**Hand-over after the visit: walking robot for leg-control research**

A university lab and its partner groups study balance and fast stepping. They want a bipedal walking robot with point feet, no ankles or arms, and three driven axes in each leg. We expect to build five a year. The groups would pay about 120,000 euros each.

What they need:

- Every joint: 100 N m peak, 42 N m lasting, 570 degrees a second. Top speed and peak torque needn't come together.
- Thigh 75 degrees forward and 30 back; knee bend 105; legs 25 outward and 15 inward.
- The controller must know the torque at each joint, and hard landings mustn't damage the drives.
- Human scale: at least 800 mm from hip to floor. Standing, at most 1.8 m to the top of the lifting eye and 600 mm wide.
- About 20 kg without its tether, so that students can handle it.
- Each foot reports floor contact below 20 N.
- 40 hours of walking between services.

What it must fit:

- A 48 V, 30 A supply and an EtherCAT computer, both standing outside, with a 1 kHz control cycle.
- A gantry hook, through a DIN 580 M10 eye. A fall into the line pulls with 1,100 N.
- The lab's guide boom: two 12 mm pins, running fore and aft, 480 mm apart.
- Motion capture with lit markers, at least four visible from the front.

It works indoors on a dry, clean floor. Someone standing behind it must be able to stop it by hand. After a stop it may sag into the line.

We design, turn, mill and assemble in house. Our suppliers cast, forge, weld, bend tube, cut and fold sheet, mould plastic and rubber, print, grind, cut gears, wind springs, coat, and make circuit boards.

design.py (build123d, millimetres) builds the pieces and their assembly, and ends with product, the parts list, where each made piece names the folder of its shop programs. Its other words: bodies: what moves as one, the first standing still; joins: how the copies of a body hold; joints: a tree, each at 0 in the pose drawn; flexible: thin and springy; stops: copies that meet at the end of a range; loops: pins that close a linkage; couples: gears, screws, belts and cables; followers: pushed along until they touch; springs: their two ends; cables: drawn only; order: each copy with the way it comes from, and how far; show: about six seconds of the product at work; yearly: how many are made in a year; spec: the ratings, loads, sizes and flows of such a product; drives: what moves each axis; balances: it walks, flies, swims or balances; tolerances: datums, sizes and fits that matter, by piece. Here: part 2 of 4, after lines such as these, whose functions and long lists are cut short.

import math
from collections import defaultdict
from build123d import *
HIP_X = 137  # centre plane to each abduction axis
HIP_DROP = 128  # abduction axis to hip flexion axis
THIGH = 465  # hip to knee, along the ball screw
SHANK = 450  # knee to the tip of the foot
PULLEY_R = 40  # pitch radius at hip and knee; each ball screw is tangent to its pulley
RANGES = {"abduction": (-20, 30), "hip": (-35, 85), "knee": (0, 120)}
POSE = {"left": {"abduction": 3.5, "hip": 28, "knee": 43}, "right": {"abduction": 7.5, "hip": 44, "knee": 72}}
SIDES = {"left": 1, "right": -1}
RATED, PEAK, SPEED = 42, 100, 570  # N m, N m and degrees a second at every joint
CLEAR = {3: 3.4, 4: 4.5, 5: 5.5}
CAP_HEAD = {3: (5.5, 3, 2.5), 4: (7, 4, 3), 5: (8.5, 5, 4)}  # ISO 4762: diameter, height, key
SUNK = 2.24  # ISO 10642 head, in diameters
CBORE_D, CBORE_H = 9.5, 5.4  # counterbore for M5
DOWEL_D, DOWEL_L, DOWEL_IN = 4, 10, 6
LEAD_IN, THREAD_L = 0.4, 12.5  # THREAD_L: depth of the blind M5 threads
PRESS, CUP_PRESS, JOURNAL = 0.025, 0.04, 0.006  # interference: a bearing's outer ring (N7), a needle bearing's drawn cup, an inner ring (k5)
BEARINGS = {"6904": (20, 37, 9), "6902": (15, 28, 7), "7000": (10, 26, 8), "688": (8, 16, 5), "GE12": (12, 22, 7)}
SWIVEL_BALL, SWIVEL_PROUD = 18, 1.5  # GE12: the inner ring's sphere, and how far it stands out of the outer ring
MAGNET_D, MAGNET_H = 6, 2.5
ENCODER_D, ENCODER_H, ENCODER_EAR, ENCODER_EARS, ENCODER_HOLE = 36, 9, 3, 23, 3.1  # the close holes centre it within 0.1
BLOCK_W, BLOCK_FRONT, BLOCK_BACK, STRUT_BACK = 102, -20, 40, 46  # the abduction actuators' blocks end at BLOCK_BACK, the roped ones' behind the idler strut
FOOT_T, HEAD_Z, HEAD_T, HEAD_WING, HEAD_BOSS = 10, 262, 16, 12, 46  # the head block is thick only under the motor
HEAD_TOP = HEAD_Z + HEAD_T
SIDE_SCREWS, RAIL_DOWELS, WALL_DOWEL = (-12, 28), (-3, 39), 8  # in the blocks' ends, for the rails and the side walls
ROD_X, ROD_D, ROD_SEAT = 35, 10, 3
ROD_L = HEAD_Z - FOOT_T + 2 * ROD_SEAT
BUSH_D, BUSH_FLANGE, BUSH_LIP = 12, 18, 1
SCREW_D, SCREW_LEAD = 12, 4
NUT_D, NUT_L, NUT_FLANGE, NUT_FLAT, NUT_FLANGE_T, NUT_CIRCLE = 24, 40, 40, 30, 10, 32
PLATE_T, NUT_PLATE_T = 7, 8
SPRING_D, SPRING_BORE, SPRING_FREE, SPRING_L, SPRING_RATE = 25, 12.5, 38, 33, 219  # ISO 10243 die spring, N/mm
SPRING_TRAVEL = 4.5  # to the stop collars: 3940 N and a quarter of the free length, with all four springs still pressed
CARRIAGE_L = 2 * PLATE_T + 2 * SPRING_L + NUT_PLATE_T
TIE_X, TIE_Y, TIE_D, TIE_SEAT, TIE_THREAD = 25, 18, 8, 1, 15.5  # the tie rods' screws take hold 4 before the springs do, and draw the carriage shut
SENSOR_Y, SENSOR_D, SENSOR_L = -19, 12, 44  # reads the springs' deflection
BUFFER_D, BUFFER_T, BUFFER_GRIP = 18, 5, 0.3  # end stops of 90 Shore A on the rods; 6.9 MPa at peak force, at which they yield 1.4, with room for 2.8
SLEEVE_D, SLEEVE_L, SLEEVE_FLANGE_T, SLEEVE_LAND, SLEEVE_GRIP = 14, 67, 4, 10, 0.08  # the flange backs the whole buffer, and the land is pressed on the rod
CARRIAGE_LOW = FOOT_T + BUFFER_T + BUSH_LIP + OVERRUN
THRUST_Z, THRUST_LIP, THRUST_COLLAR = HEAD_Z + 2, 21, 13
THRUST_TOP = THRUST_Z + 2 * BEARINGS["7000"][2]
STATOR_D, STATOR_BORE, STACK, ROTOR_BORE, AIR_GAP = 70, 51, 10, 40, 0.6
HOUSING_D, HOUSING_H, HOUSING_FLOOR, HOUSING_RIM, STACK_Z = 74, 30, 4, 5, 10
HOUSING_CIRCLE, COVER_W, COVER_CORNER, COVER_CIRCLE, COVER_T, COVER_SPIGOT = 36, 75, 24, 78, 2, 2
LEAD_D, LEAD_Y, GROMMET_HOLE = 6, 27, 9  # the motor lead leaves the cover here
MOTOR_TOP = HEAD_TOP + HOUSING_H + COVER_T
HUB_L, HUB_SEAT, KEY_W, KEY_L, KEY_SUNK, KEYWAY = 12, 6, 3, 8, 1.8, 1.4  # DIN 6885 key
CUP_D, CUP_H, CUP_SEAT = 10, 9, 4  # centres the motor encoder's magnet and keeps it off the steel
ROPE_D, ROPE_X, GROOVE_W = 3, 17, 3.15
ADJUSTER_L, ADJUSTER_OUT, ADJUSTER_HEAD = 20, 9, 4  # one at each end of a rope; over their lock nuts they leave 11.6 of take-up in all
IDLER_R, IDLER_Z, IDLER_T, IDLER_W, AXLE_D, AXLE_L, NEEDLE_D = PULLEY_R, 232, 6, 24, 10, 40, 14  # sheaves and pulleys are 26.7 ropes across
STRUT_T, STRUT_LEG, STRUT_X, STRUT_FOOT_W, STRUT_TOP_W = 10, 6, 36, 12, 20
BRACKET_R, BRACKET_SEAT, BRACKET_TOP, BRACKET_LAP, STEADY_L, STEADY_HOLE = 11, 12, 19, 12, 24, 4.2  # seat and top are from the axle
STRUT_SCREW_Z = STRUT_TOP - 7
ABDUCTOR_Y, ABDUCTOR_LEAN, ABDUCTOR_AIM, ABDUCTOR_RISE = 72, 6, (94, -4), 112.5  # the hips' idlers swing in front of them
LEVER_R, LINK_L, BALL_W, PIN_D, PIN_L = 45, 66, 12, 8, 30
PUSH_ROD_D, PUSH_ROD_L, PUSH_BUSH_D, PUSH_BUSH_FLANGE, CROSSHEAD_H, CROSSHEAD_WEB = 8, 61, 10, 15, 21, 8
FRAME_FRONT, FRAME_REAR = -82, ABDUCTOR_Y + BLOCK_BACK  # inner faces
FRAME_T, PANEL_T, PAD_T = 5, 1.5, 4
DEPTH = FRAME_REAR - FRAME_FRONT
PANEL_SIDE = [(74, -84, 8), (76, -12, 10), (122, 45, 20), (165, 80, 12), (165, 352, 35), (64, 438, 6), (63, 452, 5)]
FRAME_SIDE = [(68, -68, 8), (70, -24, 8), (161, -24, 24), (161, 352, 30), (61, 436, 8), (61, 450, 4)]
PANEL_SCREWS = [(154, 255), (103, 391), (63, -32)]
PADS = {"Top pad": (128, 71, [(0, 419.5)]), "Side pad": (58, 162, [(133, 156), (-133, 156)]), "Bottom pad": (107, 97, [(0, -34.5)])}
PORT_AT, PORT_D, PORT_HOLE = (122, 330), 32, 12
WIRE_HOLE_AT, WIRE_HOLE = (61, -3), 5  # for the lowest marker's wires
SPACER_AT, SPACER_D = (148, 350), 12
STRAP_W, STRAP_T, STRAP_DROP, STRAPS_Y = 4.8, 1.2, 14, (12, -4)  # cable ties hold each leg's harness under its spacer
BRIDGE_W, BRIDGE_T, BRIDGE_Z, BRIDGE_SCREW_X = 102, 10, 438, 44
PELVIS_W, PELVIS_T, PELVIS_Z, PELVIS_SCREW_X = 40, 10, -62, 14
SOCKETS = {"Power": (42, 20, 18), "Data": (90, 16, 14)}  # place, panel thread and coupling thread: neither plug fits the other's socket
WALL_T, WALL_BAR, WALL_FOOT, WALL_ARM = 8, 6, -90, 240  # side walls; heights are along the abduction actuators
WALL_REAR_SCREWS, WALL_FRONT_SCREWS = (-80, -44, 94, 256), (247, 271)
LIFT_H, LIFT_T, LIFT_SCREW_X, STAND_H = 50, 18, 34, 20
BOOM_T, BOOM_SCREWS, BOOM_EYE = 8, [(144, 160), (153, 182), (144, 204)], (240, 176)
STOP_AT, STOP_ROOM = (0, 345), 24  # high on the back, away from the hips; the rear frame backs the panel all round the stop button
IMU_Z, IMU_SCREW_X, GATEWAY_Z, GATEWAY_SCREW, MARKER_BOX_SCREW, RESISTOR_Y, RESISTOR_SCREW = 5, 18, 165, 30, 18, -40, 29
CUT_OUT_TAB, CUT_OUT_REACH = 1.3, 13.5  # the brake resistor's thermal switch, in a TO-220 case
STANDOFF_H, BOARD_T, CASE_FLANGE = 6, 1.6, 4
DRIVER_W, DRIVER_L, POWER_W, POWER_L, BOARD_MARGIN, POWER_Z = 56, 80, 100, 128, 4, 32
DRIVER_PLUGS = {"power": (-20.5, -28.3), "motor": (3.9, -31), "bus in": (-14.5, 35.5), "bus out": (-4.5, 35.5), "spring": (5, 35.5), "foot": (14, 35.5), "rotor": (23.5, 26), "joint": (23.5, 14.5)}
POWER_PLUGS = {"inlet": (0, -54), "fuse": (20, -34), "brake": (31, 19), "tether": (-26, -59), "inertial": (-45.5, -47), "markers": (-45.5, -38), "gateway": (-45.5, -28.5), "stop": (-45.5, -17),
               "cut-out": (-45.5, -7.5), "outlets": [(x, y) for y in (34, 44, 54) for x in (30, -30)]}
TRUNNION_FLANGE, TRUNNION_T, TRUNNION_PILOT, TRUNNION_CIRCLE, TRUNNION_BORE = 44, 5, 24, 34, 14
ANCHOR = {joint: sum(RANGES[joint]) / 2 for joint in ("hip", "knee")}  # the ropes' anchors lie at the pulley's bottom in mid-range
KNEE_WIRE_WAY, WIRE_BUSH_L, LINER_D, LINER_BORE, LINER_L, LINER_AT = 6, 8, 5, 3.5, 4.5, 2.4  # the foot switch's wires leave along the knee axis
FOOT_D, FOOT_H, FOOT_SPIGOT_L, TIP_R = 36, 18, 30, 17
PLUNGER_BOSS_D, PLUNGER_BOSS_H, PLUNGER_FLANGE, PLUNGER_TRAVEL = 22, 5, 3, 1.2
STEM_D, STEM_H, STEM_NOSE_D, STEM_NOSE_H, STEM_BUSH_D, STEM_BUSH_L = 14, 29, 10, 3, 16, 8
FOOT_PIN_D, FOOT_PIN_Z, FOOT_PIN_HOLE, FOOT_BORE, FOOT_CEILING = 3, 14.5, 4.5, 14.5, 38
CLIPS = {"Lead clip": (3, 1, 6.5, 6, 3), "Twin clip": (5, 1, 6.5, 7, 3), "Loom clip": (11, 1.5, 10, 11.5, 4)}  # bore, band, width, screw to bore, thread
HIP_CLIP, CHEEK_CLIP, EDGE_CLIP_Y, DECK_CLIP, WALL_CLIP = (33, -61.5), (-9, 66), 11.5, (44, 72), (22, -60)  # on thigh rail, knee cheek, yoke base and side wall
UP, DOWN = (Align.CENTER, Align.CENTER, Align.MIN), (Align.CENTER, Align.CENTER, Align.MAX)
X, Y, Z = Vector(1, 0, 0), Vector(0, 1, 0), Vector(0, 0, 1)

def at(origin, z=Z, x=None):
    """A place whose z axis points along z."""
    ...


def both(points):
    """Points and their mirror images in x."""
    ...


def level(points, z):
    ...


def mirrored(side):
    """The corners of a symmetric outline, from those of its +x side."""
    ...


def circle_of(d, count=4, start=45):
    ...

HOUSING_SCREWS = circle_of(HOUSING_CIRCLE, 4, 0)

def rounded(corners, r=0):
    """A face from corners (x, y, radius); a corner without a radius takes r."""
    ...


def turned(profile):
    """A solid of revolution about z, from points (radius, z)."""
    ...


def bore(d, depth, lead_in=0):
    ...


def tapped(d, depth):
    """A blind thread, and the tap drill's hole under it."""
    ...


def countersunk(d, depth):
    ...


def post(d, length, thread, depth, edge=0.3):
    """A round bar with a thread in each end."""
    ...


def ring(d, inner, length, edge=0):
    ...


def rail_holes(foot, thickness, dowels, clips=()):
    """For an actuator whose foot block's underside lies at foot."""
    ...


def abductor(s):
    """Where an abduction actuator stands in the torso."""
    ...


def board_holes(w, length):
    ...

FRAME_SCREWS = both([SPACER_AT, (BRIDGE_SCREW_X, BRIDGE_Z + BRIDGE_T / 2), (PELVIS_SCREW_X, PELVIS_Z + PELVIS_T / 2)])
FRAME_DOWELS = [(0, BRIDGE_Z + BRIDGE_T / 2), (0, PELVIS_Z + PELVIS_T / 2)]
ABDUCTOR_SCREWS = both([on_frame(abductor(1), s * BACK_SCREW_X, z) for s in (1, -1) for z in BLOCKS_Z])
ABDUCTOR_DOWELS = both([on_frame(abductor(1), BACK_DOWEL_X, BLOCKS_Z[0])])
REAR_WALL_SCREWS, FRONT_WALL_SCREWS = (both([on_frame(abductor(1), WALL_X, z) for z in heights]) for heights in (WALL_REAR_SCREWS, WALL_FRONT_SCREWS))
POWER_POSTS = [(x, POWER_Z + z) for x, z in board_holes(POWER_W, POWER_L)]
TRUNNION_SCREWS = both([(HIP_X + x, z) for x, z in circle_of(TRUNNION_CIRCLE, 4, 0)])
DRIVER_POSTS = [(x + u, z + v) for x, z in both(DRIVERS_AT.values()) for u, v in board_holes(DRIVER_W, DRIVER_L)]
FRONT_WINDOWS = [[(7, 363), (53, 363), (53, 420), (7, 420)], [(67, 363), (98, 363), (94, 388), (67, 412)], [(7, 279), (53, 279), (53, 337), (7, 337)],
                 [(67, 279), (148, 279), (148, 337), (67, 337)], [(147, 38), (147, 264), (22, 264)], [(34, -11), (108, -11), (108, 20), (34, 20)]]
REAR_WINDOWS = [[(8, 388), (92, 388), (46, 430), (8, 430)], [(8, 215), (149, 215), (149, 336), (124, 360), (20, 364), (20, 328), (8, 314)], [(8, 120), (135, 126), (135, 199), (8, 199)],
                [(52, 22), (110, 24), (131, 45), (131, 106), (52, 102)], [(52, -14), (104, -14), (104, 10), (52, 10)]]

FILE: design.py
def frame(windows, middle, screws, dowels, threads, openings=()):
    """A windowed plate behind each panel; z = 0 is the inner face"""
    with BuildPart() as plate:
        with BuildSketch():
            add(rounded(mirrored(FRAME_SIDE)))
            add([rounded([(s * x, y) for x, y in w], 6) for w in windows for s in (1, -1)] + [rounded(w, 8) for w in middle], mode=Mode.SUBTRACT)
            for point in openings:
                with Locations(point):
                    RectangleRounded(STOP_ROOM, STOP_ROOM, 5, mode=Mode.SUBTRACT)
        extrude(amount=FRAME_T)
        with Locations((0, 0, FRAME_T)):
            with Locations(*both([(HIP_X, 0)])):
                bore(TRUNNION_PILOT, FRAME_T)
            with Locations(*TRUNNION_SCREWS):
                bore(4, FRAME_T)
            with Locations(*FRAME_SCREWS, *screws):
                countersunk(5, FRAME_T)
            with Locations(*FRAME_DOWELS, *dowels):
                bore(DOWEL_D, FRAME_T)
            with Locations(*both(PANEL_SCREWS), *threads):
                bore(3, FRAME_T)
    return plate.part


def make_front_frame():
    middle = [[(0, 272), (-132, 33), (132, 33)], [(-54, -45), (54, -45), (54, -22), (-54, -22)]]
    return frame(FRONT_WINDOWS, middle, FRONT_WALL_SCREWS, [], DRIVER_POSTS + both([(IMU_SCREW_X, IMU_Z)]))


def make_rear_frame():
    middle, threads = [[(-40, -45), (40, -45), (40, 102), (-40, 102)]], POWER_POSTS + [(0, GATEWAY_Z + s * GATEWAY_SCREW) for s in (1, -1)]
    return frame(REAR_WINDOWS, middle, ABDUCTOR_SCREWS + REAR_WALL_SCREWS + both(BOOM_SCREWS), ABDUCTOR_DOWELS, threads, [STOP_AT])


def panel(stop_button):
    with BuildPart() as part:
        with BuildSketch():
            add(rounded(mirrored(PANEL_SIDE)))
            with Locations(*both(PANEL_SCREWS)):
                Circle(CLEAR[3] / 2, mode=Mode.SUBTRACT)
            with Locations(*both([PORT_AT])):
                Circle(PORT_HOLE / 2, mode=Mode.SUBTRACT)
            if stop_button:
                with Locations(STOP_AT):
                    Circle(16.2 / 2, mode=Mode.SUBTRACT)  # 16 mm panel button
            else:
                with Locations(WIRE_HOLE_AT):
                    Circle(WIRE_HOLE / 2, mode=Mode.SUBTRACT)
        extrude(amount=PANEL_T)
    return part.part


def make_front_panel():
    return panel(False)


def make_rear_panel():
    return panel(True)


def pad(name):
    with BuildPart() as part:
        with BuildSketch():
            RectangleRounded(*PADS[name][:2], 10)
        extrude(amount=PAD_T)
    return part.part


def make_top_pad():
    return pad("Top pad")


def make_side_pad():
    return pad("Side pad")


def make_bottom_pad():
    return pad("Bottom pad")


def make_wire_port():
    with BuildPart() as port:
        Cylinder(PORT_D / 2, 3, align=UP)
        chamfer(port.edges().sort_by(Axis.Z)[-1], 1.5)
        Cylinder(PORT_HOLE / 2 - 0.15, PANEL_T + 1, align=DOWN)
        with Locations((0, 0, 3)):
            bore(8, PANEL_T + 4, 1)
    return port.part


def make_marker_stand():
    with BuildPart() as stand:
        with BuildSketch(Plane.XZ):
            add(rounded(mirrored([(20, 0, 0), (20, STAND_H - 5, 2), (12, STAND_H, 2)])))
            add(rounded(mirrored([(14, 4, 3), (14, STAND_H - 7, 3)])), mode=Mode.SUBTRACT)
        extrude(amount=7, both=True)
    return stand.part


def cross_plate_ends(screw_x, thickness):
    for y, way in ((FRAME_FRONT, -Y), (FRAME_REAR, Y)):
        with Locations(*[at(p, way) for p in both([(screw_x, y, thickness / 2)])]):
            tapped(5, THREAD_L)
        with Locations(at((0, y, thickness / 2), way)):
            bore(DOWEL_D, DOWEL_IN + 1)


MIDDLE_Y = (FRAME_FRONT + FRAME_REAR) / 2


def make_top_bridge():
    with BuildPart() as bridge:
        with BuildSketch():
            add(rounded(mirrored([(BRIDGE_W / 2, FRAME_FRONT, 2), (BRIDGE_W / 2, FRAME_REAR, 2)])))
            for y0, y1 in ((FRAME_FRONT + 17, MIDDLE_Y - 11), (MIDDLE_Y + 11, FRAME_REAR - 15)):
                add(rounded(mirrored([(42, y0, 8), (42, y1, 8)])), mode=Mode.SUBTRACT)
        extrude(amount=BRIDGE_T)
        with Locations(*both([(LIFT_SCREW_X, MIDDLE_Y, BRIDGE_T)])):
            bore(CLEAR[5], BRIDGE_T)
        with Locations(*both([(MARKER_BOX_SCREW, MIDDLE_Y - 6, BRIDGE_T)])):
            bore(3, BRIDGE_T)
        cross_plate_ends(BRIDGE_SCREW_X, BRIDGE_T)
    return bridge.part


def make_pelvis():
    """The brake resistor lies along its solid front half, which leads the heat into the frames."""
    with BuildPart() as pelvis:
        with BuildSketch():
            add(rounded(mirrored([(PELVIS_W / 2, FRAME_FRONT, 2), (PELVIS_W / 2, FRAME_FRONT + 16, 8), (14, FRAME_FRONT + 24, 8), (14, 18, 8), (17, 26, 8),
                                  (17, FRAME_REAR - 24, 8), (PELVIS_W / 2, FRAME_REAR - 16, 8), (PELVIS_W / 2, FRAME_REAR, 2)])))
        extrude(amount=PELVIS_T)
        for y, thread, _ in SOCKETS.values():
            with Locations((0, y, PELVIS_T)):
                bore(thread, PELVIS_T)  # M20 x 1.5 and M16 x 1.5 for the tether sockets
        with Locations(*[(0, RESISTOR_Y + s * RESISTOR_SCREW, PELVIS_T) for s in (1, -1)]):
            bore(3, PELVIS_T)
        cross_plate_ends(PELVIS_SCREW_X, PELVIS_T)
    return pelvis.part


def make_side_wall():
    """A gallows on the outer end of each abduction actuator, whose y and z are its x and y. The post takes the actuator's force down the rear frame
    to the trunnion, and the arm takes the front trunnion's share across to the front frame"""
    front, back, end = SIDE_SCREWS[0] - 7, BLOCK_BACK, FRAME_FRONT - ABDUCTOR_Y
    near, far, low, high = front + WALL_BAR, back - WALL_BAR, WALL_ARM + WALL_BAR, HEAD_TOP - WALL_BAR
    post_windows = [[(-13, -2), (4, -38), (far, -38), (far, -2)], [(-10, 12), (far, 12), (far, 94)], [(near, 19), (24, 88), (24, 99), (near, 212)],
                    [(far, 94), (far, 250), (16, 252), (-14, 233)]]
    arm_windows = [[(-138, low), (-112, low), (-138, 268)], [(-133, high), (-73, high), (-102, low)], [(-92, low), (-36, low), (-62, high)], [(-46, 264), (-19, 241), (15, 261)]]
    with BuildPart() as wall:
        with BuildSketch():
            add(rounded([(back, WALL_FOOT, 1), (back, HEAD_TOP, 1), (end, HEAD_TOP, 1), (end, WALL_ARM, 1), (front - 16, WALL_ARM, 10), (front, WALL_ARM - 16, 10), (front, -4, 20), (22, WALL_FOOT, 4)]))
            add([rounded(corners, 3.5) for corners in post_windows + arm_windows], mode=Mode.SUBTRACT)
        extrude(amount=WALL_T)
        rail_holes(0, WALL_T, [WALL_DOWEL])
        with Locations((*WALL_CLIP, WALL_T)):
            bore(4, WALL_T)
        with Locations(*[at((back, z, WALL_T / 2), X) for z in WALL_REAR_SCREWS], *[at((end, z, WALL_T / 2), -X) for z in WALL_FRONT_SCREWS]):
            tapped(5, THREAD_L)
    return wall.part


def make_shoulder_spacer():
    return post(SPACER_D, DEPTH, 5, THREAD_L, 0.5)


def make_lifting_bracket():
    with BuildPart() as bracket:
        with BuildSketch():
            add(rounded(mirrored([(44, 0, 1), (44, 18, 6), (16, LIFT_H, 4)])))
            add(rounded(mirrored([(26, 6, 5), (26, 22, 5)])), mode=Mode.SUBTRACT)
        extrude(amount=LIFT_T / 2, both=True)
        with Locations(*[at(p, -Y) for p in both([(LIFT_SCREW_X, 0, 0)])]):
            tapped(5, THREAD_L)
        with Locations(at((0, LIFT_H, 0), Y)):
            tapped(10, 20)  # DIN 580 eye bolt
    return bracket.part


def make_boom_bracket():
    x, z = BOOM_EYE
    with BuildPart() as bracket:
        with BuildSketch():
            add(rounded([(137, 152, 4), (175, 152, 20), (x + 12, z - 13, 11), (x + 12, z + 11, 11), (165, 214, 20), (137, 214, 4)]))
            add(rounded([(162, 160), (226, 169), (226, 184), (162, 207)], 4.5), mode=Mode.SUBTRACT)
        extrude(amount=BOOM_T)
        with Locations(*[(*p, BOOM_T) for p in BOOM_SCREWS]):
            bore(5, BOOM_T)
        with Locations((x, z, BOOM_T)):
            bore(12, BOOM_T)  # the boom's pin
    return bracket.part


def board(w, length, pegs, peg_d):
    with BuildPart() as part:
        with BuildSketch():
            RectangleRounded(w, length, 2)
            with Locations(*board_holes(w, length)):
                Circle(1.6, mode=Mode.SUBTRACT)
            with Locations(*pegs):
                Circle(peg_d / 2, mode=Mode.SUBTRACT)
        extrude(amount=BOARD_T)
    return part.part


def make_driver_board():
    x, y = DRIVER_PLUGS["motor"]
    return board(DRIVER_W, DRIVER_L, [(x + s * 10.87, y - 3.18) for s in (1, -1)], 3)  # the pegs of a Mega-Fit header


def make_power_board():
    return board(POWER_W, POWER_L, [POWER_PLUGS["fuse"]], 2.4)


# ================================================================ bought pieces
def hexagon(across, depth, mode=Mode.ADD):
    with BuildSketch() as sketch:
        RegularPolygon(across / 2, 6, major_radius=False, rotation=30)
    return extrude(sketch.sketch, depth, mode=mode)


def make_cap_screw(d, length):
    head, high, key = CAP_HEAD[d]
    with BuildPart() as screw:
        add(turned([(0, -length), (0.38 * d, -length), (d / 2, 0.12 * d - length), (d / 2, 0), (head / 2, 0), (head / 2, 0.9 * high), (0.45 * head, high), (0, high)]))
        with Locations((0, 0, high)):
            add(hexagon(key, -0.55 * high, Mode.PRIVATE), mode=Mode.SUBTRACT)
    return screw.part


def make_countersunk_screw(d, length):
    with BuildPart() as screw:
        add(turned([(0, -length), (0.4 * d, -length), (d / 2, 0.1 * d - length), (d / 2, (1 - SUNK) * d / 2), (SUNK * d / 2, 0), (0, 0)]))
        hexagon(0.6 * d, -0.44 * d, Mode.SUBTRACT)
    return screw.part


def make_button_screw(d, length):
    high, key = 0.55 * d, {3: 2, 5: 3}[d]
    with BuildPart() as screw:
        add(turned([(0, -length), (0.38 * d, -length), (d / 2, 0.12 * d - length), (d / 2, 0), (0.95 * d, 0), (0.95 * d, 0.1 * d), (0.8 * d, d / 3), (0.43 * d, high), (0, high)]))
        with Locations((0, 0, high)):
            add(hexagon(key, -d / 3, Mode.PRIVATE), mode=Mode.SUBTRACT)
    return screw.part


def make_nut(d, across, high, collar=0):
    with BuildPart() as nut:
        hexagon(across, high)
        if collar:
            Cylinder(0.47 * across, high + collar, align=UP)
        Cylinder(d / 2, high + collar, align=UP, mode=Mode.SUBTRACT)
    return nut.part


def make_pin(d, length):
    with BuildPart() as pin:
        Cylinder(d / 2, length, align=UP)
        chamfer(pin.edges().filter_by(GeomType.CIRCLE), min(0.1 * d, 0.1 * length))
    return pin.part


SPRING_PIN_L, SPRING_PIN_WALL, SPRING_PIN_CHAMFER, SPRING_PIN_SLOT = 24, 0.6, 0.6, 0.36  # ISO 8752


def make_spring_pin():
    with BuildPart() as pin:
        with Locations((0, 0, -SPRING_PIN_L / 2)):
            Cylinder(FOOT_PIN_D / 2, SPRING_PIN_L)
            chamfer(pin.edges().filter_by(GeomType.CIRCLE), SPRING_PIN_CHAMFER, 0.5 * SPRING_PIN_WALL)
            Cylinder(FOOT_PIN_D / 2 - SPRING_PIN_WALL, SPRING_PIN_L, mode=Mode.SUBTRACT)
        with Locations((0, -FOOT_PIN_D / 2, -SPRING_PIN_L / 2)):
            Box(SPRING_PIN_SLOT, FOOT_PIN_D, SPRING_PIN_L, mode=Mode.SUBTRACT)
    return pin.part


def make_bearing_ring(size, outer):
    d, outside, wide = BEARINGS[size]
    split_d = d + 0.32 * (outside - d)
    return ring(outside, split_d + 0.1, wide) if outer else ring(split_d, d, wide)


def make_swivel_ring(outer):
    d, outside, wide = BEARINGS["GE12"]
    with BuildPart() as part:
        with Locations((0, 0, wide / 2)):
            Cylinder(outside / 2, wide if outer else wide + 2 * SWIVEL_PROUD)
            Sphere(SWIVEL_BALL / 2 + 0.03 * outer, mode=Mode.SUBTRACT if outer else Mode.INTERSECT)
        Hole(d / 2)
    return part.part


def make_flanged_bush(d, outside, flange, length):
    r, end = d / 2 + 0.03, BUSH_LIP - length
    return turned([(r, end), (outside / 2 - 0.4, end), (outside / 2, end + 0.8), (outside / 2, 0), (flange / 2, 0), (flange / 2, BUSH_LIP), (r, BUSH_LIP)])


TAIL_Z = FOOT_T - BEARINGS["688"][2]
CUP_Z = MOTOR_TOP - 0.5 - CUP_H


def make_guide_rod():
    return post(ROD_D, ROD_L, 5, 14, 0.5)


def make_ball_screw():
    """In the actuator's coordinates, its ends machined to order."""
    tail, r, nut = (BEARINGS["688"][0] + JOURNAL) / 2, BEARINGS["7000"][0] / 2, THRUST_TOP + HUB_L
    with BuildPart() as screw:
        add(turned([(0, TAIL_Z - 1), (tail - 0.5, TAIL_Z - 1), (tail, TAIL_Z - 0.5), (tail, FOOT_T), (5.2, FOOT_T), (5.2, FOOT_T + 1), (SCREW_D / 2, FOOT_T + 2), (SCREW_D / 2, THRUST_Z - 4),
                    (THRUST_COLLAR / 2, THRUST_Z - 3.5), (THRUST_COLLAR / 2, THRUST_Z), (r, THRUST_Z), (r, nut + 7), (MAGNET_D / 2, nut + 8), (MAGNET_D / 2, CUP_Z + CUP_SEAT), (0, CUP_Z + CUP_SEAT)]))
        with Locations((r, 0, THRUST_TOP + 1)):
            Box(2 * KEY_SUNK, KEY_W, KEY_L, align=UP, mode=Mode.SUBTRACT)
    return screw.part


def make_ball_nut():
    """z = 0 is the flange's seat."""
    with BuildPart() as nut:
        Cylinder(NUT_FLANGE / 2, NUT_FLANGE_T, align=DOWN)
        Box(NUT_FLAT, NUT_FLANGE, NUT_FLANGE_T, align=DOWN, mode=Mode.INTERSECT)
        Cylinder(NUT_D / 2, NUT_L - NUT_FLANGE_T, align=UP)
        chamfer(nut.edges().filter_by(GeomType.CIRCLE).sort_by(Axis.Z)[-1], 0.8)
        with Locations(*circle_of(NUT_CIRCLE)):
            bore(CLEAR[4], NUT_FLANGE_T)
        Hole(SCREW_D / 2 + 0.2)
    return nut.part


def make_die_spring():
    mean, wide, wire, turns, end = (SPRING_D + SPRING_BORE) / 4, (SPRING_D - SPRING_BORE) / 2 - 0.4, 3.6, 5, 4
    rise = SPRING_L - end
    with BuildPart() as spring:
        with BuildLine():
            Helix(rise / turns, rise, mean, center=(0, 0, end / 2))
        with BuildSketch(Plane.XZ):
            with Locations((mean, end / 2)):
                Rectangle(wide, wire)
        sweep(is_frenet=True)
        with Locations((0, 0, 0), (0, 0, rise)):
            add(ring(SPRING_D, SPRING_BORE, end))  # closed and ground ends
    return spring.part


FOOT_SPRING_D, FOOT_SPRING_WIRE, FOOT_SPRING_FREE = 12.5, 0.8, 16  # 1.3 N/mm, so 9 N as fitted


def make_foot_spring():
    r, rise = (FOOT_SPRING_D - FOOT_SPRING_WIRE) / 2, FOOT_CEILING - STEM_H - FOOT_SPRING_WIRE
    with BuildPart() as spring:
        with BuildLine():
            coil = Helix(rise / 3, rise, r, center=(0, 0, FOOT_SPRING_WIRE / 2))
        with BuildSketch(Plane(origin=coil @ 0, z_dir=coil % 0)):
            Circle(FOOT_SPRING_WIRE / 2)
        sweep(is_frenet=True)
    return spring.part


def make_stator():
    """z = 0 is the stack's lower face."""
    r, inner = STATOR_D / 2, STATOR_BORE / 2
    return turned([(inner, 0), (inner + 1.3, 0), (inner + 1.3, -3.5), (inner + 2.8, -5), (r - 3.5, -5), (r - 2, -3.5), (r - 2, 0), (r, 0), (r, STACK), (r - 2, STACK),
                   (r - 2, STACK + 3.5), (r - 3.5, STACK + 5), (r - 3.5, STACK + 6.2), (inner + 1.3, STACK + 6.2), (inner + 1.3, STACK), (inner, STACK)])


def make_rotor():
    r = STATOR_BORE / 2 - AIR_GAP
    with BuildPart() as rotor:
        add(ring(2 * r, ROTOR_BORE, STACK + 4))
        with PolarLocations(r, 20):
            Box(5, 0.5, STACK + 4, align=UP, mode=Mode.SUBTRACT)  # between the magnets
    return rotor.part


def make_encoder():
    """Its ears lie on x, and its lead leaves toward +y."""
    with BuildPart() as encoder:
        with BuildSketch():
            SlotCenterToCenter(2 * ENCODER_EARS, 9)
        extrude(amount=ENCODER_EAR)
        add(turned([(0, 0), (ENCODER_D / 2, 0), (ENCODER_D / 2, ENCODER_H - 1.5), (ENCODER_D / 2 - 1.5, ENCODER_H), (0, ENCODER_H)]))
        with Locations(at((8, 10, ENCODER_H / 2), Y)):
            Cylinder(2.5, 9, align=UP)
        with Locations(*both([(ENCODER_EARS, 0, ENCODER_EAR)])):
            bore(ENCODER_HOLE, ENCODER_EAR)
    return encoder.part


def make_grommet():
    """z = 0 is the cover's outer face."""
    with BuildPart() as grommet:
        with Locations((0, 0, 0.8), (0, 0, -COVER_T - 0.8)):
            Cylinder(6, 1.6)
        fillet(grommet.edges(), 0.6)
        Cylinder(GROMMET_HOLE / 2, COVER_T, align=DOWN)
        Hole(LEAD_D / 2)
    return grommet.part


def make_spring_sensor():
    """z = 0 seats on the upper carriage plate."""
    with BuildPart() as sensor:
        add(turned([(0, -22), (4, -22), (4, 0), (SENSOR_D / 2, 0), (SENSOR_D / 2, SENSOR_L - 1), (SENSOR_D / 2 - 1, SENSOR_L), (0, SENSOR_L)]))
        with Locations(at((0, 0, -22), -Z)):
            bore(3.1, 45)
    return sensor.part


def make_sensor_plunger():
    """z = 0 seats on the nut plate."""
    return turned([(0, -6), (1.5, -6), (1.5, 0), (3, 0), (3, 4), (1.5, 4), (1.5, 55), (0, 55)])


def make_rope_adjuster():
    """A hollow screw with the rope's swaged stop on its tip: screwed in, it draws the rope tight. z = 0 is the plate's outer face."""
    tip = ADJUSTER_OUT - ADJUSTER_L
    with BuildPart() as adjuster:
        add(turned([(0, tip - 8), (2, tip - 8), (2.4, tip - 7), (2.4, tip), (3, tip + 0.6), (3, ADJUSTER_OUT), (0, ADJUSTER_OUT)]))
        with Locations((0, 0, ADJUSTER_OUT)):
            add(hexagon(7, ADJUSTER_HEAD, Mode.PRIVATE))
    return adjuster.part


def make_shoulder_screw():
    """ISO 7379; z = 0 is the shoulder's end."""
    with BuildPart() as screw:
        add(turned([(0, -11), (2.5, -11), (3, -10.5), (3, 0), (PIN_D / 2 - 0.01, 0), (PIN_D / 2 - 0.01, PIN_L), (6.5, PIN_L), (6.5, PIN_L + 5.5), (0, PIN_L + 5.5)]))
        with Locations((0, 0, PIN_L + 5.5)):
            add(hexagon(4, -3.3, Mode.PRIVATE), mode=Mode.SUBTRACT)
    return screw.part


SWITCH_L, SWITCH_COLLAR, SWITCH_PLUNGER, SWITCH_TAIL_AF, SWITCH_TAIL_L = 16, 3, 3, 5.5, 4
SWITCH_TRAVEL, SWITCH_CLOSES = 2, 1.2  # both from its plunger's free position
SWITCH_OVERTRAVEL = 0.4  # the switch is set in its thread to close this far before the toe's flange lands, and locked by a nut on the spigot
SWITCH_PRESSED = SWITCH_CLOSES + SWITCH_OVERTRAVEL - PLUNGER_TRAVEL  # with the foot in the air
SWITCH_Z = STEM_H + STEM_NOSE_H - SWITCH_PRESSED + SWITCH_PLUNGER + SWITCH_COLLAR


def make_foot_switch():
    """z = 0 is the back of its collar, which stands clear of the ceiling of the foot's bore. A spanner on its tail sets it, and holds it against the lock nut."""
    with BuildPart() as switch:
        Cylinder(4, SWITCH_L, align=UP)
        hexagon(SWITCH_TAIL_AF, SWITCH_L + SWITCH_TAIL_L)
        Cylinder(5, SWITCH_COLLAR, align=DOWN)
        with Locations(at((0, 0, -SWITCH_COLLAR), -Z)):
            bore(4.06, 10)
    return switch.part


def make_foot_switch_plunger():
    return Pos(0, 0, -SWITCH_COLLAR - SWITCH_PLUNGER) * make_pin(4, 10)


def make_eye_bolt():
    with BuildPart() as bolt:
        add(turned([(0, -17), (5, -17), (5, 0), (12.5, 0), (12.5, 3), (9, 8), (0, 8)]))
        with Locations((0, 0, 25)):
            Torus(17.5, 5, rotation=(90, 0, 0))
    return bolt.part


def make_marker():
    with BuildPart() as marker:
        with BuildSketch():
            RectangleRounded(18, 14, 3)
        extrude(amount=4)
        Cylinder(5.5, 12, align=UP)
        fillet(marker.edges().sort_by(Axis.Z)[-1], 5)
    return marker.part


def make_box(length, wide, high, screw_x):
    """An electronics case with a screw flange at each end."""
    with BuildPart() as box:
        with BuildSketch():
            RectangleRounded(2 * screw_x + 8, wide, 2)
        extrude(amount=CASE_FLANGE)
        with BuildSketch():
            RectangleRounded(length, wide, 2)
        extrude(amount=high)
        with Locations(*both([(screw_x, 0, CASE_FLANGE)])):
            bore(CLEAR[3], CASE_FLANGE)
    return box.part


def make_standoff():
    with BuildPart() as standoff:
        hexagon(5.5, STANDOFF_H)
        Cylinder(1.5, FRAME_T, align=DOWN)
        with Locations((0, 0, STANDOFF_H)):
            bore(3, 5)
    return standoff.part

def make_cable_tie():
    """The spacer's axis is z, and the harness lies toward +x."""
    with BuildPart() as tie:
        with BuildSketch():
            with Locations((STRAP_DROP / 2, 0)):
                SlotCenterToCenter(STRAP_DROP, SPACER_D + 2 * STRAP_T)
                SlotCenterToCenter(STRAP_DROP, SPACER_D, mode=Mode.SUBTRACT)
            with Locations((-SPACER_D / 2 - 2.5, 0)):
                RectangleRounded(4.5, 7, 1)
        extrude(amount=STRAP_W / 2, both=True)
    return tie.part


def make_cable_clip(name):
    """A P-clip, closed by its screw on z; the cable runs along y, on the side of +x."""
    d, band, wide, reach, thread = CLIPS[name]
    with BuildPart() as clip:
        with BuildSketch(Plane.XZ):
            with Locations((reach, d / 2 + band)):
                Circle(d / 2 + band)
            with Locations((-wide / 2, 0)):
                Rectangle(wide / 2 + reach - 0.5, 2 * band, align=Align.MIN)
            with Locations((reach, d / 2 + band)):
                Circle(d / 2, mode=Mode.SUBTRACT)
        extrude(amount=wide / 2, both=True)
        with Locations((0, 0, 2 * band)):
            bore(CLEAR[thread], 2 * band)
    return clip.part


def make_wire_bush():
    """z = 0 lies on the knee shaft's end."""
    r = KNEE_WIRE_WAY / 2
    return turned([(1.4, -WIRE_BUSH_L), (r - 0.5, -WIRE_BUSH_L), (r + 0.1, 1 - WIRE_BUSH_L), (r + 0.1, 0), (5, 0), (5, 1.5), (2.5, 5), (1.4, 5)])


def make_thermal_switch():
    """z = 0 lies on the resistor's flange, and its leads leave toward +y."""
    with BuildPart() as switch:
        with Locations((0, CUT_OUT_REACH, 0)):
            Box(10, CUT_OUT_REACH + 3, CUT_OUT_TAB, align=(Align.CENTER, Align.MAX, Align.MIN))
            Box(10, 10, 4.5, align=(Align.CENTER, Align.MAX, Align.MIN))
        with Locations((0, 0, CUT_OUT_TAB)):
            bore(CLEAR[3], CUT_OUT_TAB)
    return switch.part


def make_tether_socket(kind):
    """z = 0 seats under the pelvis."""
    _, thread, coupling = SOCKETS[kind]
    with BuildPart() as socket:
        hexagon(thread + 3, -4)
        add(turned([(0, -14), (coupling / 2, -14), (coupling / 2, 0), (thread / 2, 0), (thread / 2, PELVIS_T + 2), (0, PELVIS_T + 2)]))
    return socket.part


def make_tether_plug(kind):
    """z = 0 is the socket's mouth."""
    r = SOCKETS[kind][2] / 2
    return turned([(0, 0), (r, 0), (r, 8), (r + 3, 8), (r + 3, -6), (r + 1, -7), (r + 1, -22), (r - 2, -34), (0, -34)])


PARALLEL_KEY_SQUARE_CHAMFER = 0.2  # chamfer of all edges


def make_parallel_key_square_key():
    with BuildPart() as key:
        Box(KEY_L, KEY_W, KEY_W, align=UP)
        chamfer(key.edges(), PARALLEL_KEY_SQUARE_CHAMFER)
    return key.part


ROD_END_D = 8  # bore in the ball (H7)
ROD_END_TH = 8  # thread
ROD_END_PITCH = 1.25  # thread pitch
ROD_END_B = 12  # ball width
ROD_END_C = 9  # eye width
ROD_END_HEAD = 24  # eye diameter
ROD_END_BALL = 15.88  # ball diameter
ROD_END_H = 42  # ball's centre to the end of the stud
ROD_END_TL = 25  # thread length


def make_rod_end_body():
    with BuildPart() as body:
        with Locations(Location((0, 0, 0), (90, 0, 0))):
            Cylinder(ROD_END_HEAD / 2, ROD_END_C)
        fillet(body.edges().filter_by(GeomType.CIRCLE), ROD_END_C * 0.15)
        with BuildSketch(Plane.XZ):  # half of the neck and stud, turned about z
            with BuildLine():
                Polyline((0, -ROD_END_BALL / 4 - ROD_END_HEAD / 4), (ROD_END_TH * 0.58, -ROD_END_BALL / 4 - ROD_END_HEAD / 4), (ROD_END_TH * 0.56, -ROD_END_HEAD / 2 - ROD_END_PITCH), (ROD_END_TH / 2, ROD_END_TL - ROD_END_H), (ROD_END_TH / 2, ROD_END_PITCH - ROD_END_H), (ROD_END_TH / 2 - ROD_END_PITCH * 0.7, -ROD_END_H), (0, -ROD_END_H), close=True)
            make_face()
        revolve(axis=Axis.Z)
        with Locations(Location((0, ROD_END_C / 2, 0), (90, 0, 0)), Location((0, -ROD_END_C / 2, 0), (90, 0, 0))):
            Cylinder(ROD_END_BALL * 0.35 + ROD_END_HEAD * 0.15, ROD_END_C * 0.1, mode=Mode.SUBTRACT)  # the race lies a little below the eye's faces
        Sphere(ROD_END_BALL / 2 + 0.03, mode=Mode.SUBTRACT)
    return body.part


def make_rod_end_ball():
    with BuildPart() as ball:
        Sphere(ROD_END_BALL / 2)
        Box(ROD_END_BALL, ROD_END_B, ROD_END_BALL, mode=Mode.INTERSECT)
        with Locations(Location((0, 0, 0), (90, 0, 0))):
            Cylinder(ROD_END_D / 2, ROD_END_B, mode=Mode.SUBTRACT)
    return ball.part


ROD_END_FEMALE_D = 8  # bore in the ball (H7)
ROD_END_FEMALE_TH = 8  # thread
ROD_END_FEMALE_B = 12  # ball width
ROD_END_FEMALE_C = 9  # eye width
ROD_END_FEMALE_HEAD = 22  # eye diameter
ROD_END_FEMALE_BALL = 15.88  # ball diameter
ROD_END_FEMALE_H = 36  # ball's centre to the end of the shank
ROD_END_FEMALE_TL = 16  # thread length
ROD_END_FEMALE_NECK = 12.5  # shank diameter
ROD_END_FEMALE_AF = 14  # hexagon across flats
ROD_END_FEMALE_HEX = 5  # hexagon length


def make_rod_end_female_body():
    with BuildPart() as body:
        with Locations(Location((0, 0, 0), (90, 0, 0))):
            Cylinder(ROD_END_FEMALE_HEAD / 2, ROD_END_FEMALE_C)
        fillet(body.edges().filter_by(GeomType.CIRCLE), ROD_END_FEMALE_C * 0.15)
        with Locations((0, 0, -ROD_END_FEMALE_H)):
            Cylinder(ROD_END_FEMALE_NECK / 2, ROD_END_FEMALE_H - ROD_END_FEMALE_BALL / 4 - ROD_END_FEMALE_HEAD / 4, align=(Align.CENTER, Align.CENTER, Align.MIN))
        with BuildSketch(Plane.XY.offset(-ROD_END_FEMALE_H)):
            RegularPolygon(ROD_END_FEMALE_AF / 2, 6, major_radius=False)
        extrude(amount=ROD_END_FEMALE_HEX)
        with Locations((0, 0, -ROD_END_FEMALE_H)):
            Cylinder(ROD_END_FEMALE_TH / 2, ROD_END_FEMALE_TL, align=(Align.CENTER, Align.CENTER, Align.MIN), mode=Mode.SUBTRACT)  # tapped
        with Locations(Location((0, ROD_END_FEMALE_C / 2, 0), (90, 0, 0)), Location((0, -ROD_END_FEMALE_C / 2, 0), (90, 0, 0))):
            Cylinder(ROD_END_FEMALE_BALL * 0.35 + ROD_END_FEMALE_HEAD * 0.15, ROD_END_FEMALE_C * 0.1, mode=Mode.SUBTRACT)  # the race lies a little below the eye's faces
        Sphere(ROD_END_FEMALE_BALL / 2 + 0.03, mode=Mode.SUBTRACT)
    return body.part


def make_rod_end_female_ball():
    with BuildPart() as ball:
        Sphere(ROD_END_FEMALE_BALL / 2)
        Box(ROD_END_FEMALE_BALL, ROD_END_FEMALE_B, ROD_END_FEMALE_BALL, mode=Mode.INTERSECT)
        with Locations(Location((0, 0, 0), (90, 0, 0))):
            Cylinder(ROD_END_FEMALE_D / 2, ROD_END_FEMALE_B, mode=Mode.SUBTRACT)
    return ball.part


EMERGENCY_STOP_D = 16  # threaded body in the hole
EMERGENCY_STOP_COLLAR = 20  # collar diameter
EMERGENCY_STOP_COLLAR_H = 5  # collar height
EMERGENCY_STOP_HEAD = 30  # mushroom head diameter
EMERGENCY_STOP_HEAD_H = 14  # head height
EMERGENCY_STOP_RISE = 27  # head's top above the panel, without a key
EMERGENCY_STOP_TRAVEL = 4  # travel to the latch
EMERGENCY_STOP_KEY_D = 0  # lock barrel in the head, 0 for twist release
EMERGENCY_STOP_PANEL = 2  # panel thickness that it is drawn for
EMERGENCY_STOP_MAX_PANEL = 3.5  # thickest panel
EMERGENCY_STOP_NUT = 20  # fixing ring diameter
EMERGENCY_STOP_NUT_H = 4  # fixing ring height
EMERGENCY_STOP_DEEP = 28  # depth behind the panel's front, without solder tabs
EMERGENCY_STOP_BLOCK_W = 8.8  # width of one contact block
EMERGENCY_STOP_BLOCK_L = 17.8  # length of the contact blocks
EMERGENCY_STOP_BLOCKS = 2  # contact blocks side by side
EMERGENCY_STOP_SCREW = 0  # head of a terminal screw, turned from behind (0: solder tabs)
EMERGENCY_STOP_TERM_W = 2.8  # solder tab's width (0: screw terminals)
EMERGENCY_STOP_TERM_T = 0.5  # solder tab's thickness
EMERGENCY_STOP_TERM_L = 6  # solder tab's length


def make_emergency_stop_body():
    with BuildPart() as body:
        Cylinder(EMERGENCY_STOP_COLLAR / 2, EMERGENCY_STOP_COLLAR_H, align=(Align.CENTER, Align.CENTER, Align.MIN))
        fillet(body.edges().group_by(Axis.Z)[-1], 1.2)
        Cylinder(EMERGENCY_STOP_D / 2, EMERGENCY_STOP_MAX_PANEL + EMERGENCY_STOP_NUT_H + 2, rotation=(180, 0, 0), align=(Align.CENTER, Align.CENTER, Align.MIN))
        with Locations((0, 0, EMERGENCY_STOP_COLLAR_H)):
            Cylinder(0.41 * EMERGENCY_STOP_D + 0.15, 2 * EMERGENCY_STOP_TRAVEL + 2, mode=Mode.SUBTRACT)  # the head's stem slides here
    return body.part


def make_emergency_stop_head():
    with BuildPart() as head:
        with Locations((0, 0, EMERGENCY_STOP_RISE - EMERGENCY_STOP_HEAD_H / 2)):
            Cylinder(EMERGENCY_STOP_HEAD / 2, EMERGENCY_STOP_HEAD_H)
        fillet(head.edges().group_by(Axis.Z)[-1], 0.5 * EMERGENCY_STOP_HEAD_H)
        fillet(head.edges().group_by(Axis.Z)[0], 1.5)
        with Locations((0, 0, EMERGENCY_STOP_COLLAR_H - 0.8)):
            Cylinder(0.41 * EMERGENCY_STOP_D, EMERGENCY_STOP_RISE - EMERGENCY_STOP_COLLAR_H - 2, align=(Align.CENTER, Align.CENTER, Align.MIN))
        if EMERGENCY_STOP_KEY_D:
            with Locations((0, 0, EMERGENCY_STOP_RISE - 1)):
                Cylinder(EMERGENCY_STOP_KEY_D / 2, 5, align=(Align.CENTER, Align.CENTER, Align.MIN))
            with Locations((0, 0, EMERGENCY_STOP_RISE + 4)):
                Box(2, 0.55 * EMERGENCY_STOP_KEY_D, 6, mode=Mode.SUBTRACT)  # keyway
        else:
            with BuildSketch(Plane.XY.offset(EMERGENCY_STOP_RISE)):  # arrows that show the way to turn
                for a in (0, 120, 240):
                    SlotArc(CenterArc((0, 0), 0.19 * EMERGENCY_STOP_HEAD, a, 60), 0.035 * EMERGENCY_STOP_HEAD)
                    with Locations(Location((0.19 * EMERGENCY_STOP_HEAD * math.cos(math.radians(a)), 0.19 * EMERGENCY_STOP_HEAD * math.sin(math.radians(a)), 0), (0, 0, a + 30))):
                        RegularPolygon(0.07 * EMERGENCY_STOP_HEAD, 3)
            extrude(amount=-0.7, mode=Mode.SUBTRACT)
    return head.part


def make_emergency_stop_nut():
    with BuildPart() as nut:
        with Locations((0, 0, -EMERGENCY_STOP_PANEL - EMERGENCY_STOP_NUT_H / 2)):
            Cylinder(EMERGENCY_STOP_NUT / 2, EMERGENCY_STOP_NUT_H)
            with PolarLocations(EMERGENCY_STOP_NUT / 2, 12):
                Cylinder(0.05 * EMERGENCY_STOP_NUT, EMERGENCY_STOP_NUT_H, mode=Mode.SUBTRACT)
            Cylinder(EMERGENCY_STOP_D / 2, EMERGENCY_STOP_NUT_H, mode=Mode.SUBTRACT)
    return nut.part


def make_emergency_stop_contacts():
    top = -EMERGENCY_STOP_MAX_PANEL - EMERGENCY_STOP_NUT_H - 2
    with BuildPart() as contacts:
        with Locations((0, 0, top - 3)):
            Box(EMERGENCY_STOP_COLLAR, EMERGENCY_STOP_COLLAR, 6)  # coupling on the body's end
        fillet(contacts.edges().filter_by(Axis.Z), 2)
        with Locations((0, 0, (top - 6 - EMERGENCY_STOP_DEEP) / 2)):
            with GridLocations(EMERGENCY_STOP_BLOCK_W, 0, EMERGENCY_STOP_BLOCKS, 1):
                Box(EMERGENCY_STOP_BLOCK_W - 0.3, EMERGENCY_STOP_BLOCK_L, EMERGENCY_STOP_DEEP + top - 6)
        if EMERGENCY_STOP_SCREW:
            with GridLocations(EMERGENCY_STOP_BLOCK_W, EMERGENCY_STOP_BLOCK_L, EMERGENCY_STOP_BLOCKS, 2):
                with Locations((0, 0, 8 - EMERGENCY_STOP_DEEP)):
                    Box(4.5, 12, 4.5, mode=Mode.SUBTRACT)  # the wire goes in at the block's end
            with GridLocations(EMERGENCY_STOP_BLOCK_W, EMERGENCY_STOP_BLOCK_L - 10, EMERGENCY_STOP_BLOCKS, 2):
                with Locations((0, 0, -EMERGENCY_STOP_DEEP)):
                    Cylinder(EMERGENCY_STOP_SCREW / 2 + 0.5, 6, mode=Mode.SUBTRACT)
                with Locations((0, 0, 2.2 - EMERGENCY_STOP_DEEP)):
                    Cylinder(EMERGENCY_STOP_SCREW / 2, 2.4)  # terminal screw, sunk
                with Locations((0, 0, 1 - EMERGENCY_STOP_DEEP)):
                    Box(EMERGENCY_STOP_SCREW, 1, 1.6, mode=Mode.SUBTRACT)
        else:
            with Locations((0, 0, -EMERGENCY_STOP_DEEP - EMERGENCY_STOP_TERM_L / 2)):
                with GridLocations(EMERGENCY_STOP_BLOCK_W, EMERGENCY_STOP_BLOCK_L - 1.6 * EMERGENCY_STOP_TERM_W, EMERGENCY_STOP_BLOCKS, 2):
                    Box(EMERGENCY_STOP_TERM_W, EMERGENCY_STOP_TERM_T, EMERGENCY_STOP_TERM_L)
    return contacts.part


def link_frames(side, height):
    """Yoke, thigh and shank of one leg."""
    s, pose = SIDES[side], POSE[side]
    yoke = Pos(s * HIP_X, 0, height) * Rot(0, -s * pose["abduction"], 0)
    thigh = yoke * Pos(0, 0, -HIP_DROP) * Rot(-pose["hip"], 0, 0)
    return yoke, thigh, thigh * Pos(0, PULLEY_R, -THIGH) * Rot(pose["knee"], 0, 0)


def spot(frame, *point):
    return (frame * Pos(*point)).position


def heading(frame, way):
    return spot(frame, *way) - frame.position


HIP_HEIGHT = TIP_R - spot(link_frames("left", 0)[2], 0, 0, TIP_R - SHANK).Z
TORSO = Pos(0, 0, HIP_HEIGHT)


def link_pins(side, angle):
    """The lever's pin and the crosshead's, in the abduction actuator's coordinates."""
    s = SIDES[side]
    low = spot(abductor(s).inverse() * Pos(s * HIP_X, 0, 0) * Rot(0, -s * angle, 0), -s * LEVER_R, ABDUCTOR_Y, 0)
    return low, Vector(0, 0, low.Z + math.sqrt(LINK_L**2 - low.X**2))


def carriage_z(side, joint, angle):
    """The carriage's underside in its actuator."""
    if joint == "abduction":
        return link_pins(side, angle)[1].Z + CROSSHEAD_H + PUSH_ROD_L
    return CARRIAGE_LOW + PULLEY_R * math.radians(angle - RANGES[joint][0] if joint == "hip" else RANGES[joint][1] - angle)


# ================================================================ assembly
PLACES, BODIES = defaultdict(list), {"torso": []}
JOINS, JOINTS, STOPS, COUPLES, FOLLOWERS, LOOPS, SPRINGS, DRIVES, CABLES = [], [], [], [], [], [], [], [], []


class Unit:
    """A sub-assembly: what is fitted to it, in order, in its own coordinates."""

    def __init__(self, name, frame, body):
        self.name, self.frame, self.body, self.steps = name, frame, body, []

    def place(self, piece, places, body=None):
        first = len(PLACES[piece])
        PLACES[piece] += [self.frame * p for p in places]
        names = [f"{piece}-{k + 1}" for k in range(first, len(PLACES[piece]))]
        BODIES.setdefault(body or self.body, []).extend(names)
        return names

    def step(self, names, way=None, travel=0):
        self.steps.append({"put": names, **({"from": list(heading(self.frame, way)), "travel": travel} if way else {})})

    def fit(self, piece, places, way=None, travel=0, join=None, body=None):
        """Copies come along way; join is (how, the copy or copies that they are joined to)."""
        names = self.place(piece, places, body)
        self.step(names, way, travel)
        if join:
            JOINS.extend([name, join[1][k % len(join[1])], join[0]] for k, name in enumerate(names))
        return names

    def screws(self, piece, points, way):
        return self.fit(piece, [at(p, way) for p in points], way, 24)

    def dowels(self, points, way, into):
        """Each stands out of the face at its point, along way."""
        return self.fit("Dowel", [at(p, way) * Pos(0, 0, -DOWEL_IN) for p in points], way, DOWEL_L, ("press", into))

    def bearing(self, size, place, way, travel, inner_body, outer_body=None):
        rings = self.place(f"Bearing {size} inner ring", [place], inner_body) + self.place(f"Bearing {size} outer ring", [place], outer_body)
        self.step(rings, way, travel)
        return rings

    def encoder(self, place):
        way = heading(place, Z)
        self.fit("Encoder", [place], way, 12)
        self.screws("Screw M3x8 with nylon patch", [spot(place, x, 0, ENCODER_EAR) for x in (ENCODER_EARS, -ENCODER_EARS)], way)
        return self.frame * place

    def clip(self, name, point, way, toward):
        """Its screw goes in at point, from way, and its loop lies toward that side. Gives the place of the loop's centre, with y along the cable."""
        (d, band, _, reach, thread), place = CLIPS[name], at(point, way, toward)
        self.fit(name, [place], way, 15)
        self.screws({3: "Screw M3x6 with thread lock", 4: "Screw M4x10 with thread lock"}[thread], [spot(place, 0, 0, 2 * band)], way)
        return self.frame * place * Pos(reach, 0, d / 2 + band)

    def take(self, unit, way=None, travel=0):
        self.steps.append({"group": unit.name, "steps": unit.steps})
        self.step(["@" + unit.name], way, travel)


def joint(name, kind, on, moves, frame, point, axis, **more):
    JOINTS.append({"name": name, "type": kind, "on": on, "moves": moves, "at": list(spot(frame, *point)), "axis": list(heading(frame, axis)), **more})


def actuator(side, axis, frame, parent):
    """One series elastic actuator: a stand, and what is stacked on its guide rods."""
    name, low = f"{side} {axis}", carriage_z(side, axis, POSE[side][axis])
    carriage, slider, rotor = name + " carriage", name + " nut", name + " rotor"
    nut_z, top, roped = low + PLATE_T + SPRING_L, low + CARRIAGE_L, axis != "abduction"
    rods, ropes, ties = both([(ROD_X, 0)]), both([(ROPE_X, 0)]), both([(TIE_X, TIE_Y), (TIE_X, -TIE_Y)])

    cage = Unit(carriage, frame, carriage)
    lower = cage.fit("Carriage plate" if roped else "Push plate", [Pos(0, 0, low)])
    bushes = cage.fit("Carriage bush", [at(p, -Z) for p in level(rods, low)], -Z, 16, ("press", lower))
    collars = cage.fit("Lower stop collar", [Pos(0, 0, low + PLATE_T)], Z, 8, ("press", lower))
    cage.fit("Tie rod", [Pos(p) for p in level(ties, low + PLATE_T - TIE_SEAT)], Z, 5)
    cage.screws("Countersunk screw M4x20 with thread lock", level(ties, low), -Z)
    if not roped:
        pushers = cage.fit("Push rod", [Pos(p) for p in level(ropes, low - PUSH_ROD_L)], -Z, 5)
        cage.screws("Screw M5x16 with thread lock", level(ropes, low + PLATE_T), Z)
    under = cage.fit("Die spring", [Pos(p) for p in level(rods, low + PLATE_T)], Z, 12)
    core = Unit(slider, frame, slider)
    plate = core.fit("Nut plate", [Pos(0, 0, nut_z)])
    core.fit("Nut plate bush", [Pos(p) for p in level(rods, nut_z - 6)], Z, 16, ("press", plate))
    nut, screw = core.place("Ball nut", [Pos(0, 0, nut_z)]), core.place("Ball screw", [Pos()], rotor)
    core.step(nut + screw, -Z, 310)
    core.screws("Screw M4x16 with thread lock", level(circle_of(NUT_CIRCLE), nut_z - NUT_FLANGE_T), -Z)
    cage.take(core, Z, 130)
    over = cage.fit("Die spring", [Pos(p) for p in level(rods, nut_z + NUT_PLATE_T)], Z, 50)
    lid = Unit(name + " upper plate", frame, carriage)
    upper = lid.fit("Carriage plate", [Pos(0, 0, top) * Rot(0, 180, 0)])
    bushes = bushes + lid.fit("Carriage bush", [Pos(p) for p in level(rods, top)], Z, 16, ("press", upper))
    collars = collars + lid.fit("Upper stop collar", [at((0, 0, top - PLATE_T), -Z)], -Z, 8, ("press", upper))
    cage.take(lid, Z, 240)
    cage.screws("Countersunk screw M4x20 with thread lock", level(ties, top), Z)
    cage.step(cage.place("Spring sensor", [Pos(0, SENSOR_Y, top)]) + cage.place("Spring sensor plunger", [Pos(0, SENSOR_Y, nut_z + NUT_PLATE_T)], slider), Z, 60)
    tail = cage.bearing("688", Pos(0, 0, TAIL_Z), -Z, 8, rotor, parent)
    JOINS.append([tail[0], screw[0], "press"])

    stand = Unit(name + " stand", frame, parent)
    foot = stand.fit("Foot block" if roped else "Abduction foot block", [Pos()])
    if not roped:
        sleeves = stand.fit("Push rod bush", [at(p, -Z) for p in level(ropes, 0)], -Z, 12, ("press", foot))
    guides = stand.fit("Guide rod", [Pos(p) for p in level(rods, FOOT_T - ROD_SEAT)], Z, 6)
    stand.screws("Countersunk screw M5x16 with thread lock", level(rods, 0), -Z)
    if roped:
        stand.fit("Idler strut", [at((0, IDLER_R, 0), -Y, X)], Z, 5)
        stand.screws("Screw M5x16 with thread lock", both([(STRUT_X, IDLER_R, CBORE_H)]), -Z)

    unit = Unit(name + " actuator", frame, parent)
    buffers = unit.fit("Buffer ring", [Pos(p) for p in level(rods, FOOT_T)], Z, ROD_L, ("press", guides))
    unit.take(cage, Z, 330)
    if roped:
        buffers = buffers + unit.fit("Buffer ring", [Pos(p) for p in level(rods, HEAD_Z - SLEEVE_L - BUFFER_T)], Z, SLEEVE_L + 10, ("press", guides))
        unit.fit("Stop sleeve", [Pos(p) for p in level(rods, HEAD_Z - SLEEVE_L)], Z, SLEEVE_L + 8, ("press", guides))
    else:
        buffers = buffers + unit.fit("Push rod buffer", [Pos(p) for p in level(ropes, low - PUSH_ROD_L)], -Z, 8, ("press", pushers), carriage)
    if roped:
        idler, hub = Unit(name + " idlers", frame, parent), Pos(0, IDLER_R, IDLER_Z)
        bracket = idler.fit("Idler bracket", [hub * at((0, 0, 0), X, Y)])
        for s in (1, -1):
            idler.fit("Needle bearing", [hub * at((s * IDLER_W / 2, 0, 0), -s * X)], s * X, 12, ("press", bracket))
        axle = idler.fit("Idler axle", [hub * at((-AXLE_L / 2, 0, 0), X)], X, 40, body=name + " idler")
        for s in (1, -1):
            idler.fit("Idler sheave", [hub * at((s * ROPE_X, 0, 0), s * X)], s * X, 12, ("press", axle), name + " idler")
        idler.fit("Steady pin", [hub * Pos(0, 0, BRACKET_TOP - DOWEL_IN)], Z, 10, ("press", bracket))
        unit.take(idler, Y, 20)
        unit.screws("Screw M5x16 with thread lock", [(0, IDLER_R + BRACKET_R, STRUT_SCREW_Z)], Y)
        joint(name + " idler", "hinge", parent, name + " idler", frame, (0, IDLER_R, IDLER_Z), X)
    unit.fit("Head block" if roped else "Abduction head block", [Pos(0, 0, HEAD_Z)], Z, 110)
    unit.screws("Screw M5x16 with thread lock", level(rods, HEAD_Z + HEAD_WING - CBORE_H), Z)
    for z in (THRUST_Z, (THRUST_Z + THRUST_TOP) / 2):
        unit.bearing("7000", Pos(0, 0, z), Z, 45, rotor)
    unit.fit("Key", [at((BEARINGS["7000"][0] / 2 - KEY_SUNK, 0, THRUST_TOP + 1 + KEY_L / 2), X, Z)], X, 60, body=rotor)
    unit.fit("Thrust shim", [Pos(0, 0, THRUST_TOP)], Z, 32)
    housing = unit.fit("Motor housing", [Pos(0, 0, HEAD_TOP)], Z, 35)
    unit.screws("Countersunk screw M4x12 with thread lock", level(HOUSING_SCREWS, HEAD_TOP + HOUSING_FLOOR), Z)
    spool = Unit(rotor, frame, rotor)
    hub = spool.fit("Rotor hub", [Pos(0, 0, THRUST_TOP)])
    magnets = spool.fit("Motor rotor", [Pos(0, 0, THRUST_TOP + HUB_SEAT)], Z, 16, ("glue", hub))
    unit.take(spool, Z, 32)
    unit.fit("Thin nut M10x1 with thread lock", [Pos(0, 0, THRUST_TOP + HUB_L)], Z, 20, body=rotor)
    cup = unit.fit("Magnet cup", [Pos(0, 0, CUP_Z)], Z, 6, ("glue", screw), rotor)
    unit.fit("Encoder magnet", [Pos(0, 0, CUP_Z + CUP_H - MAGNET_H)], Z, 5, ("glue", cup), rotor)
    stator = unit.fit("Motor stator", [Pos(0, 0, HEAD_TOP + STACK_Z)], Z, 28, ("glue", housing))
    lid_place = Pos(0, 0, MOTOR_TOP) * Rot(0, 0, 0 if roped else 180)
    unit.fit("Motor cover", [lid_place * Pos(0, 0, -COVER_T)], Z, 6)
    unit.screws("Screw M3x6 with thread lock", level(circle_of(COVER_CIRCLE), MOTOR_TOP), Z)
    unit.fit("Grommet", [lid_place * Pos(0, LEAD_Y, 0)], Z, 6)
    unit.encoder(lid_place)
    for k, (x, (z, way)) in enumerate([(x, end) for x, _ in ropes for end in ((low, -Z), (top, Z))] * roped, 1):
        adjuster, place = Unit(f"{name} adjuster {k}", frame, carriage), at((x, 0, z), way)
        adjuster.fit("Rope adjuster", [place])
        adjuster.fit("Thin nut M6", [place], -way, 24)
        unit.take(adjuster)
        unit.steps[-1]["path"] = [list(heading(frame, move)) for move in (22 * way, -50 * Y)]

    ends = [FOOT_T + BUFFER_T + BUSH_LIP - low, HEAD_Z - SLEEVE_L - BUFFER_T - BUSH_LIP - top if roped else PUSH_ROD_L - BUFFER_T - BUSH_LIP - low]
    STOPS.extend({"joint": carriage, "at": end, "between": meeting} for end, *meeting in zip(ends, (bushes[0], bushes[2] if roped else sleeves[0]), buffers[::2]))
    STOPS.extend({"joint": name + " spring", "at": s * SPRING_TRAVEL, "between": [nut[0], collar]} for s, collar in zip((-1, 1), collars))
    joint(carriage, "slide", parent, carriage, frame, (ROD_X, 0, low), Z, range=ends)
    joint(name + " spring", "slide", carriage, slider, frame, (ROD_X, 0, nut_z), Z, range=[-SPRING_TRAVEL, SPRING_TRAVEL])
    joint(rotor, "hinge", parent, rotor, frame, (0, 0, THRUST_Z), Z)
    if roped:
        COUPLES.append({"follows": carriage, "drive": name, "ratio": (1 if axis == "hip" else -1) * math.radians(PULLEY_R), "cable": True})
    COUPLES.append({"follows": rotor, "drive": carriage, "ratio": -360 / SCREW_LEAD, "between": [screw[0], nut[0]], "unit": True})
    DRIVES.append({"joint": name, "by": [stator[0], magnets[0]], "rated": RATED, "peak": PEAK, "speed": SPEED, "brake": False})
    for springs, (a, z0), (b, z1) in ((under, (carriage, low + PLATE_T), (slider, nut_z)), (over, (slider, nut_z + NUT_PLATE_T), (carriage, top - PLATE_T))):
        SPRINGS.extend({"copy": copy, "from": [a, list(spot(frame, x, 0, z0))], "to": [b, list(spot(frame, x, 0, z1))]} for copy, (x, _) in zip(springs, rods))
    unit.stand, unit.foot, unit.low, unit.lid = stand, foot, low, frame * lid_place
    return unit
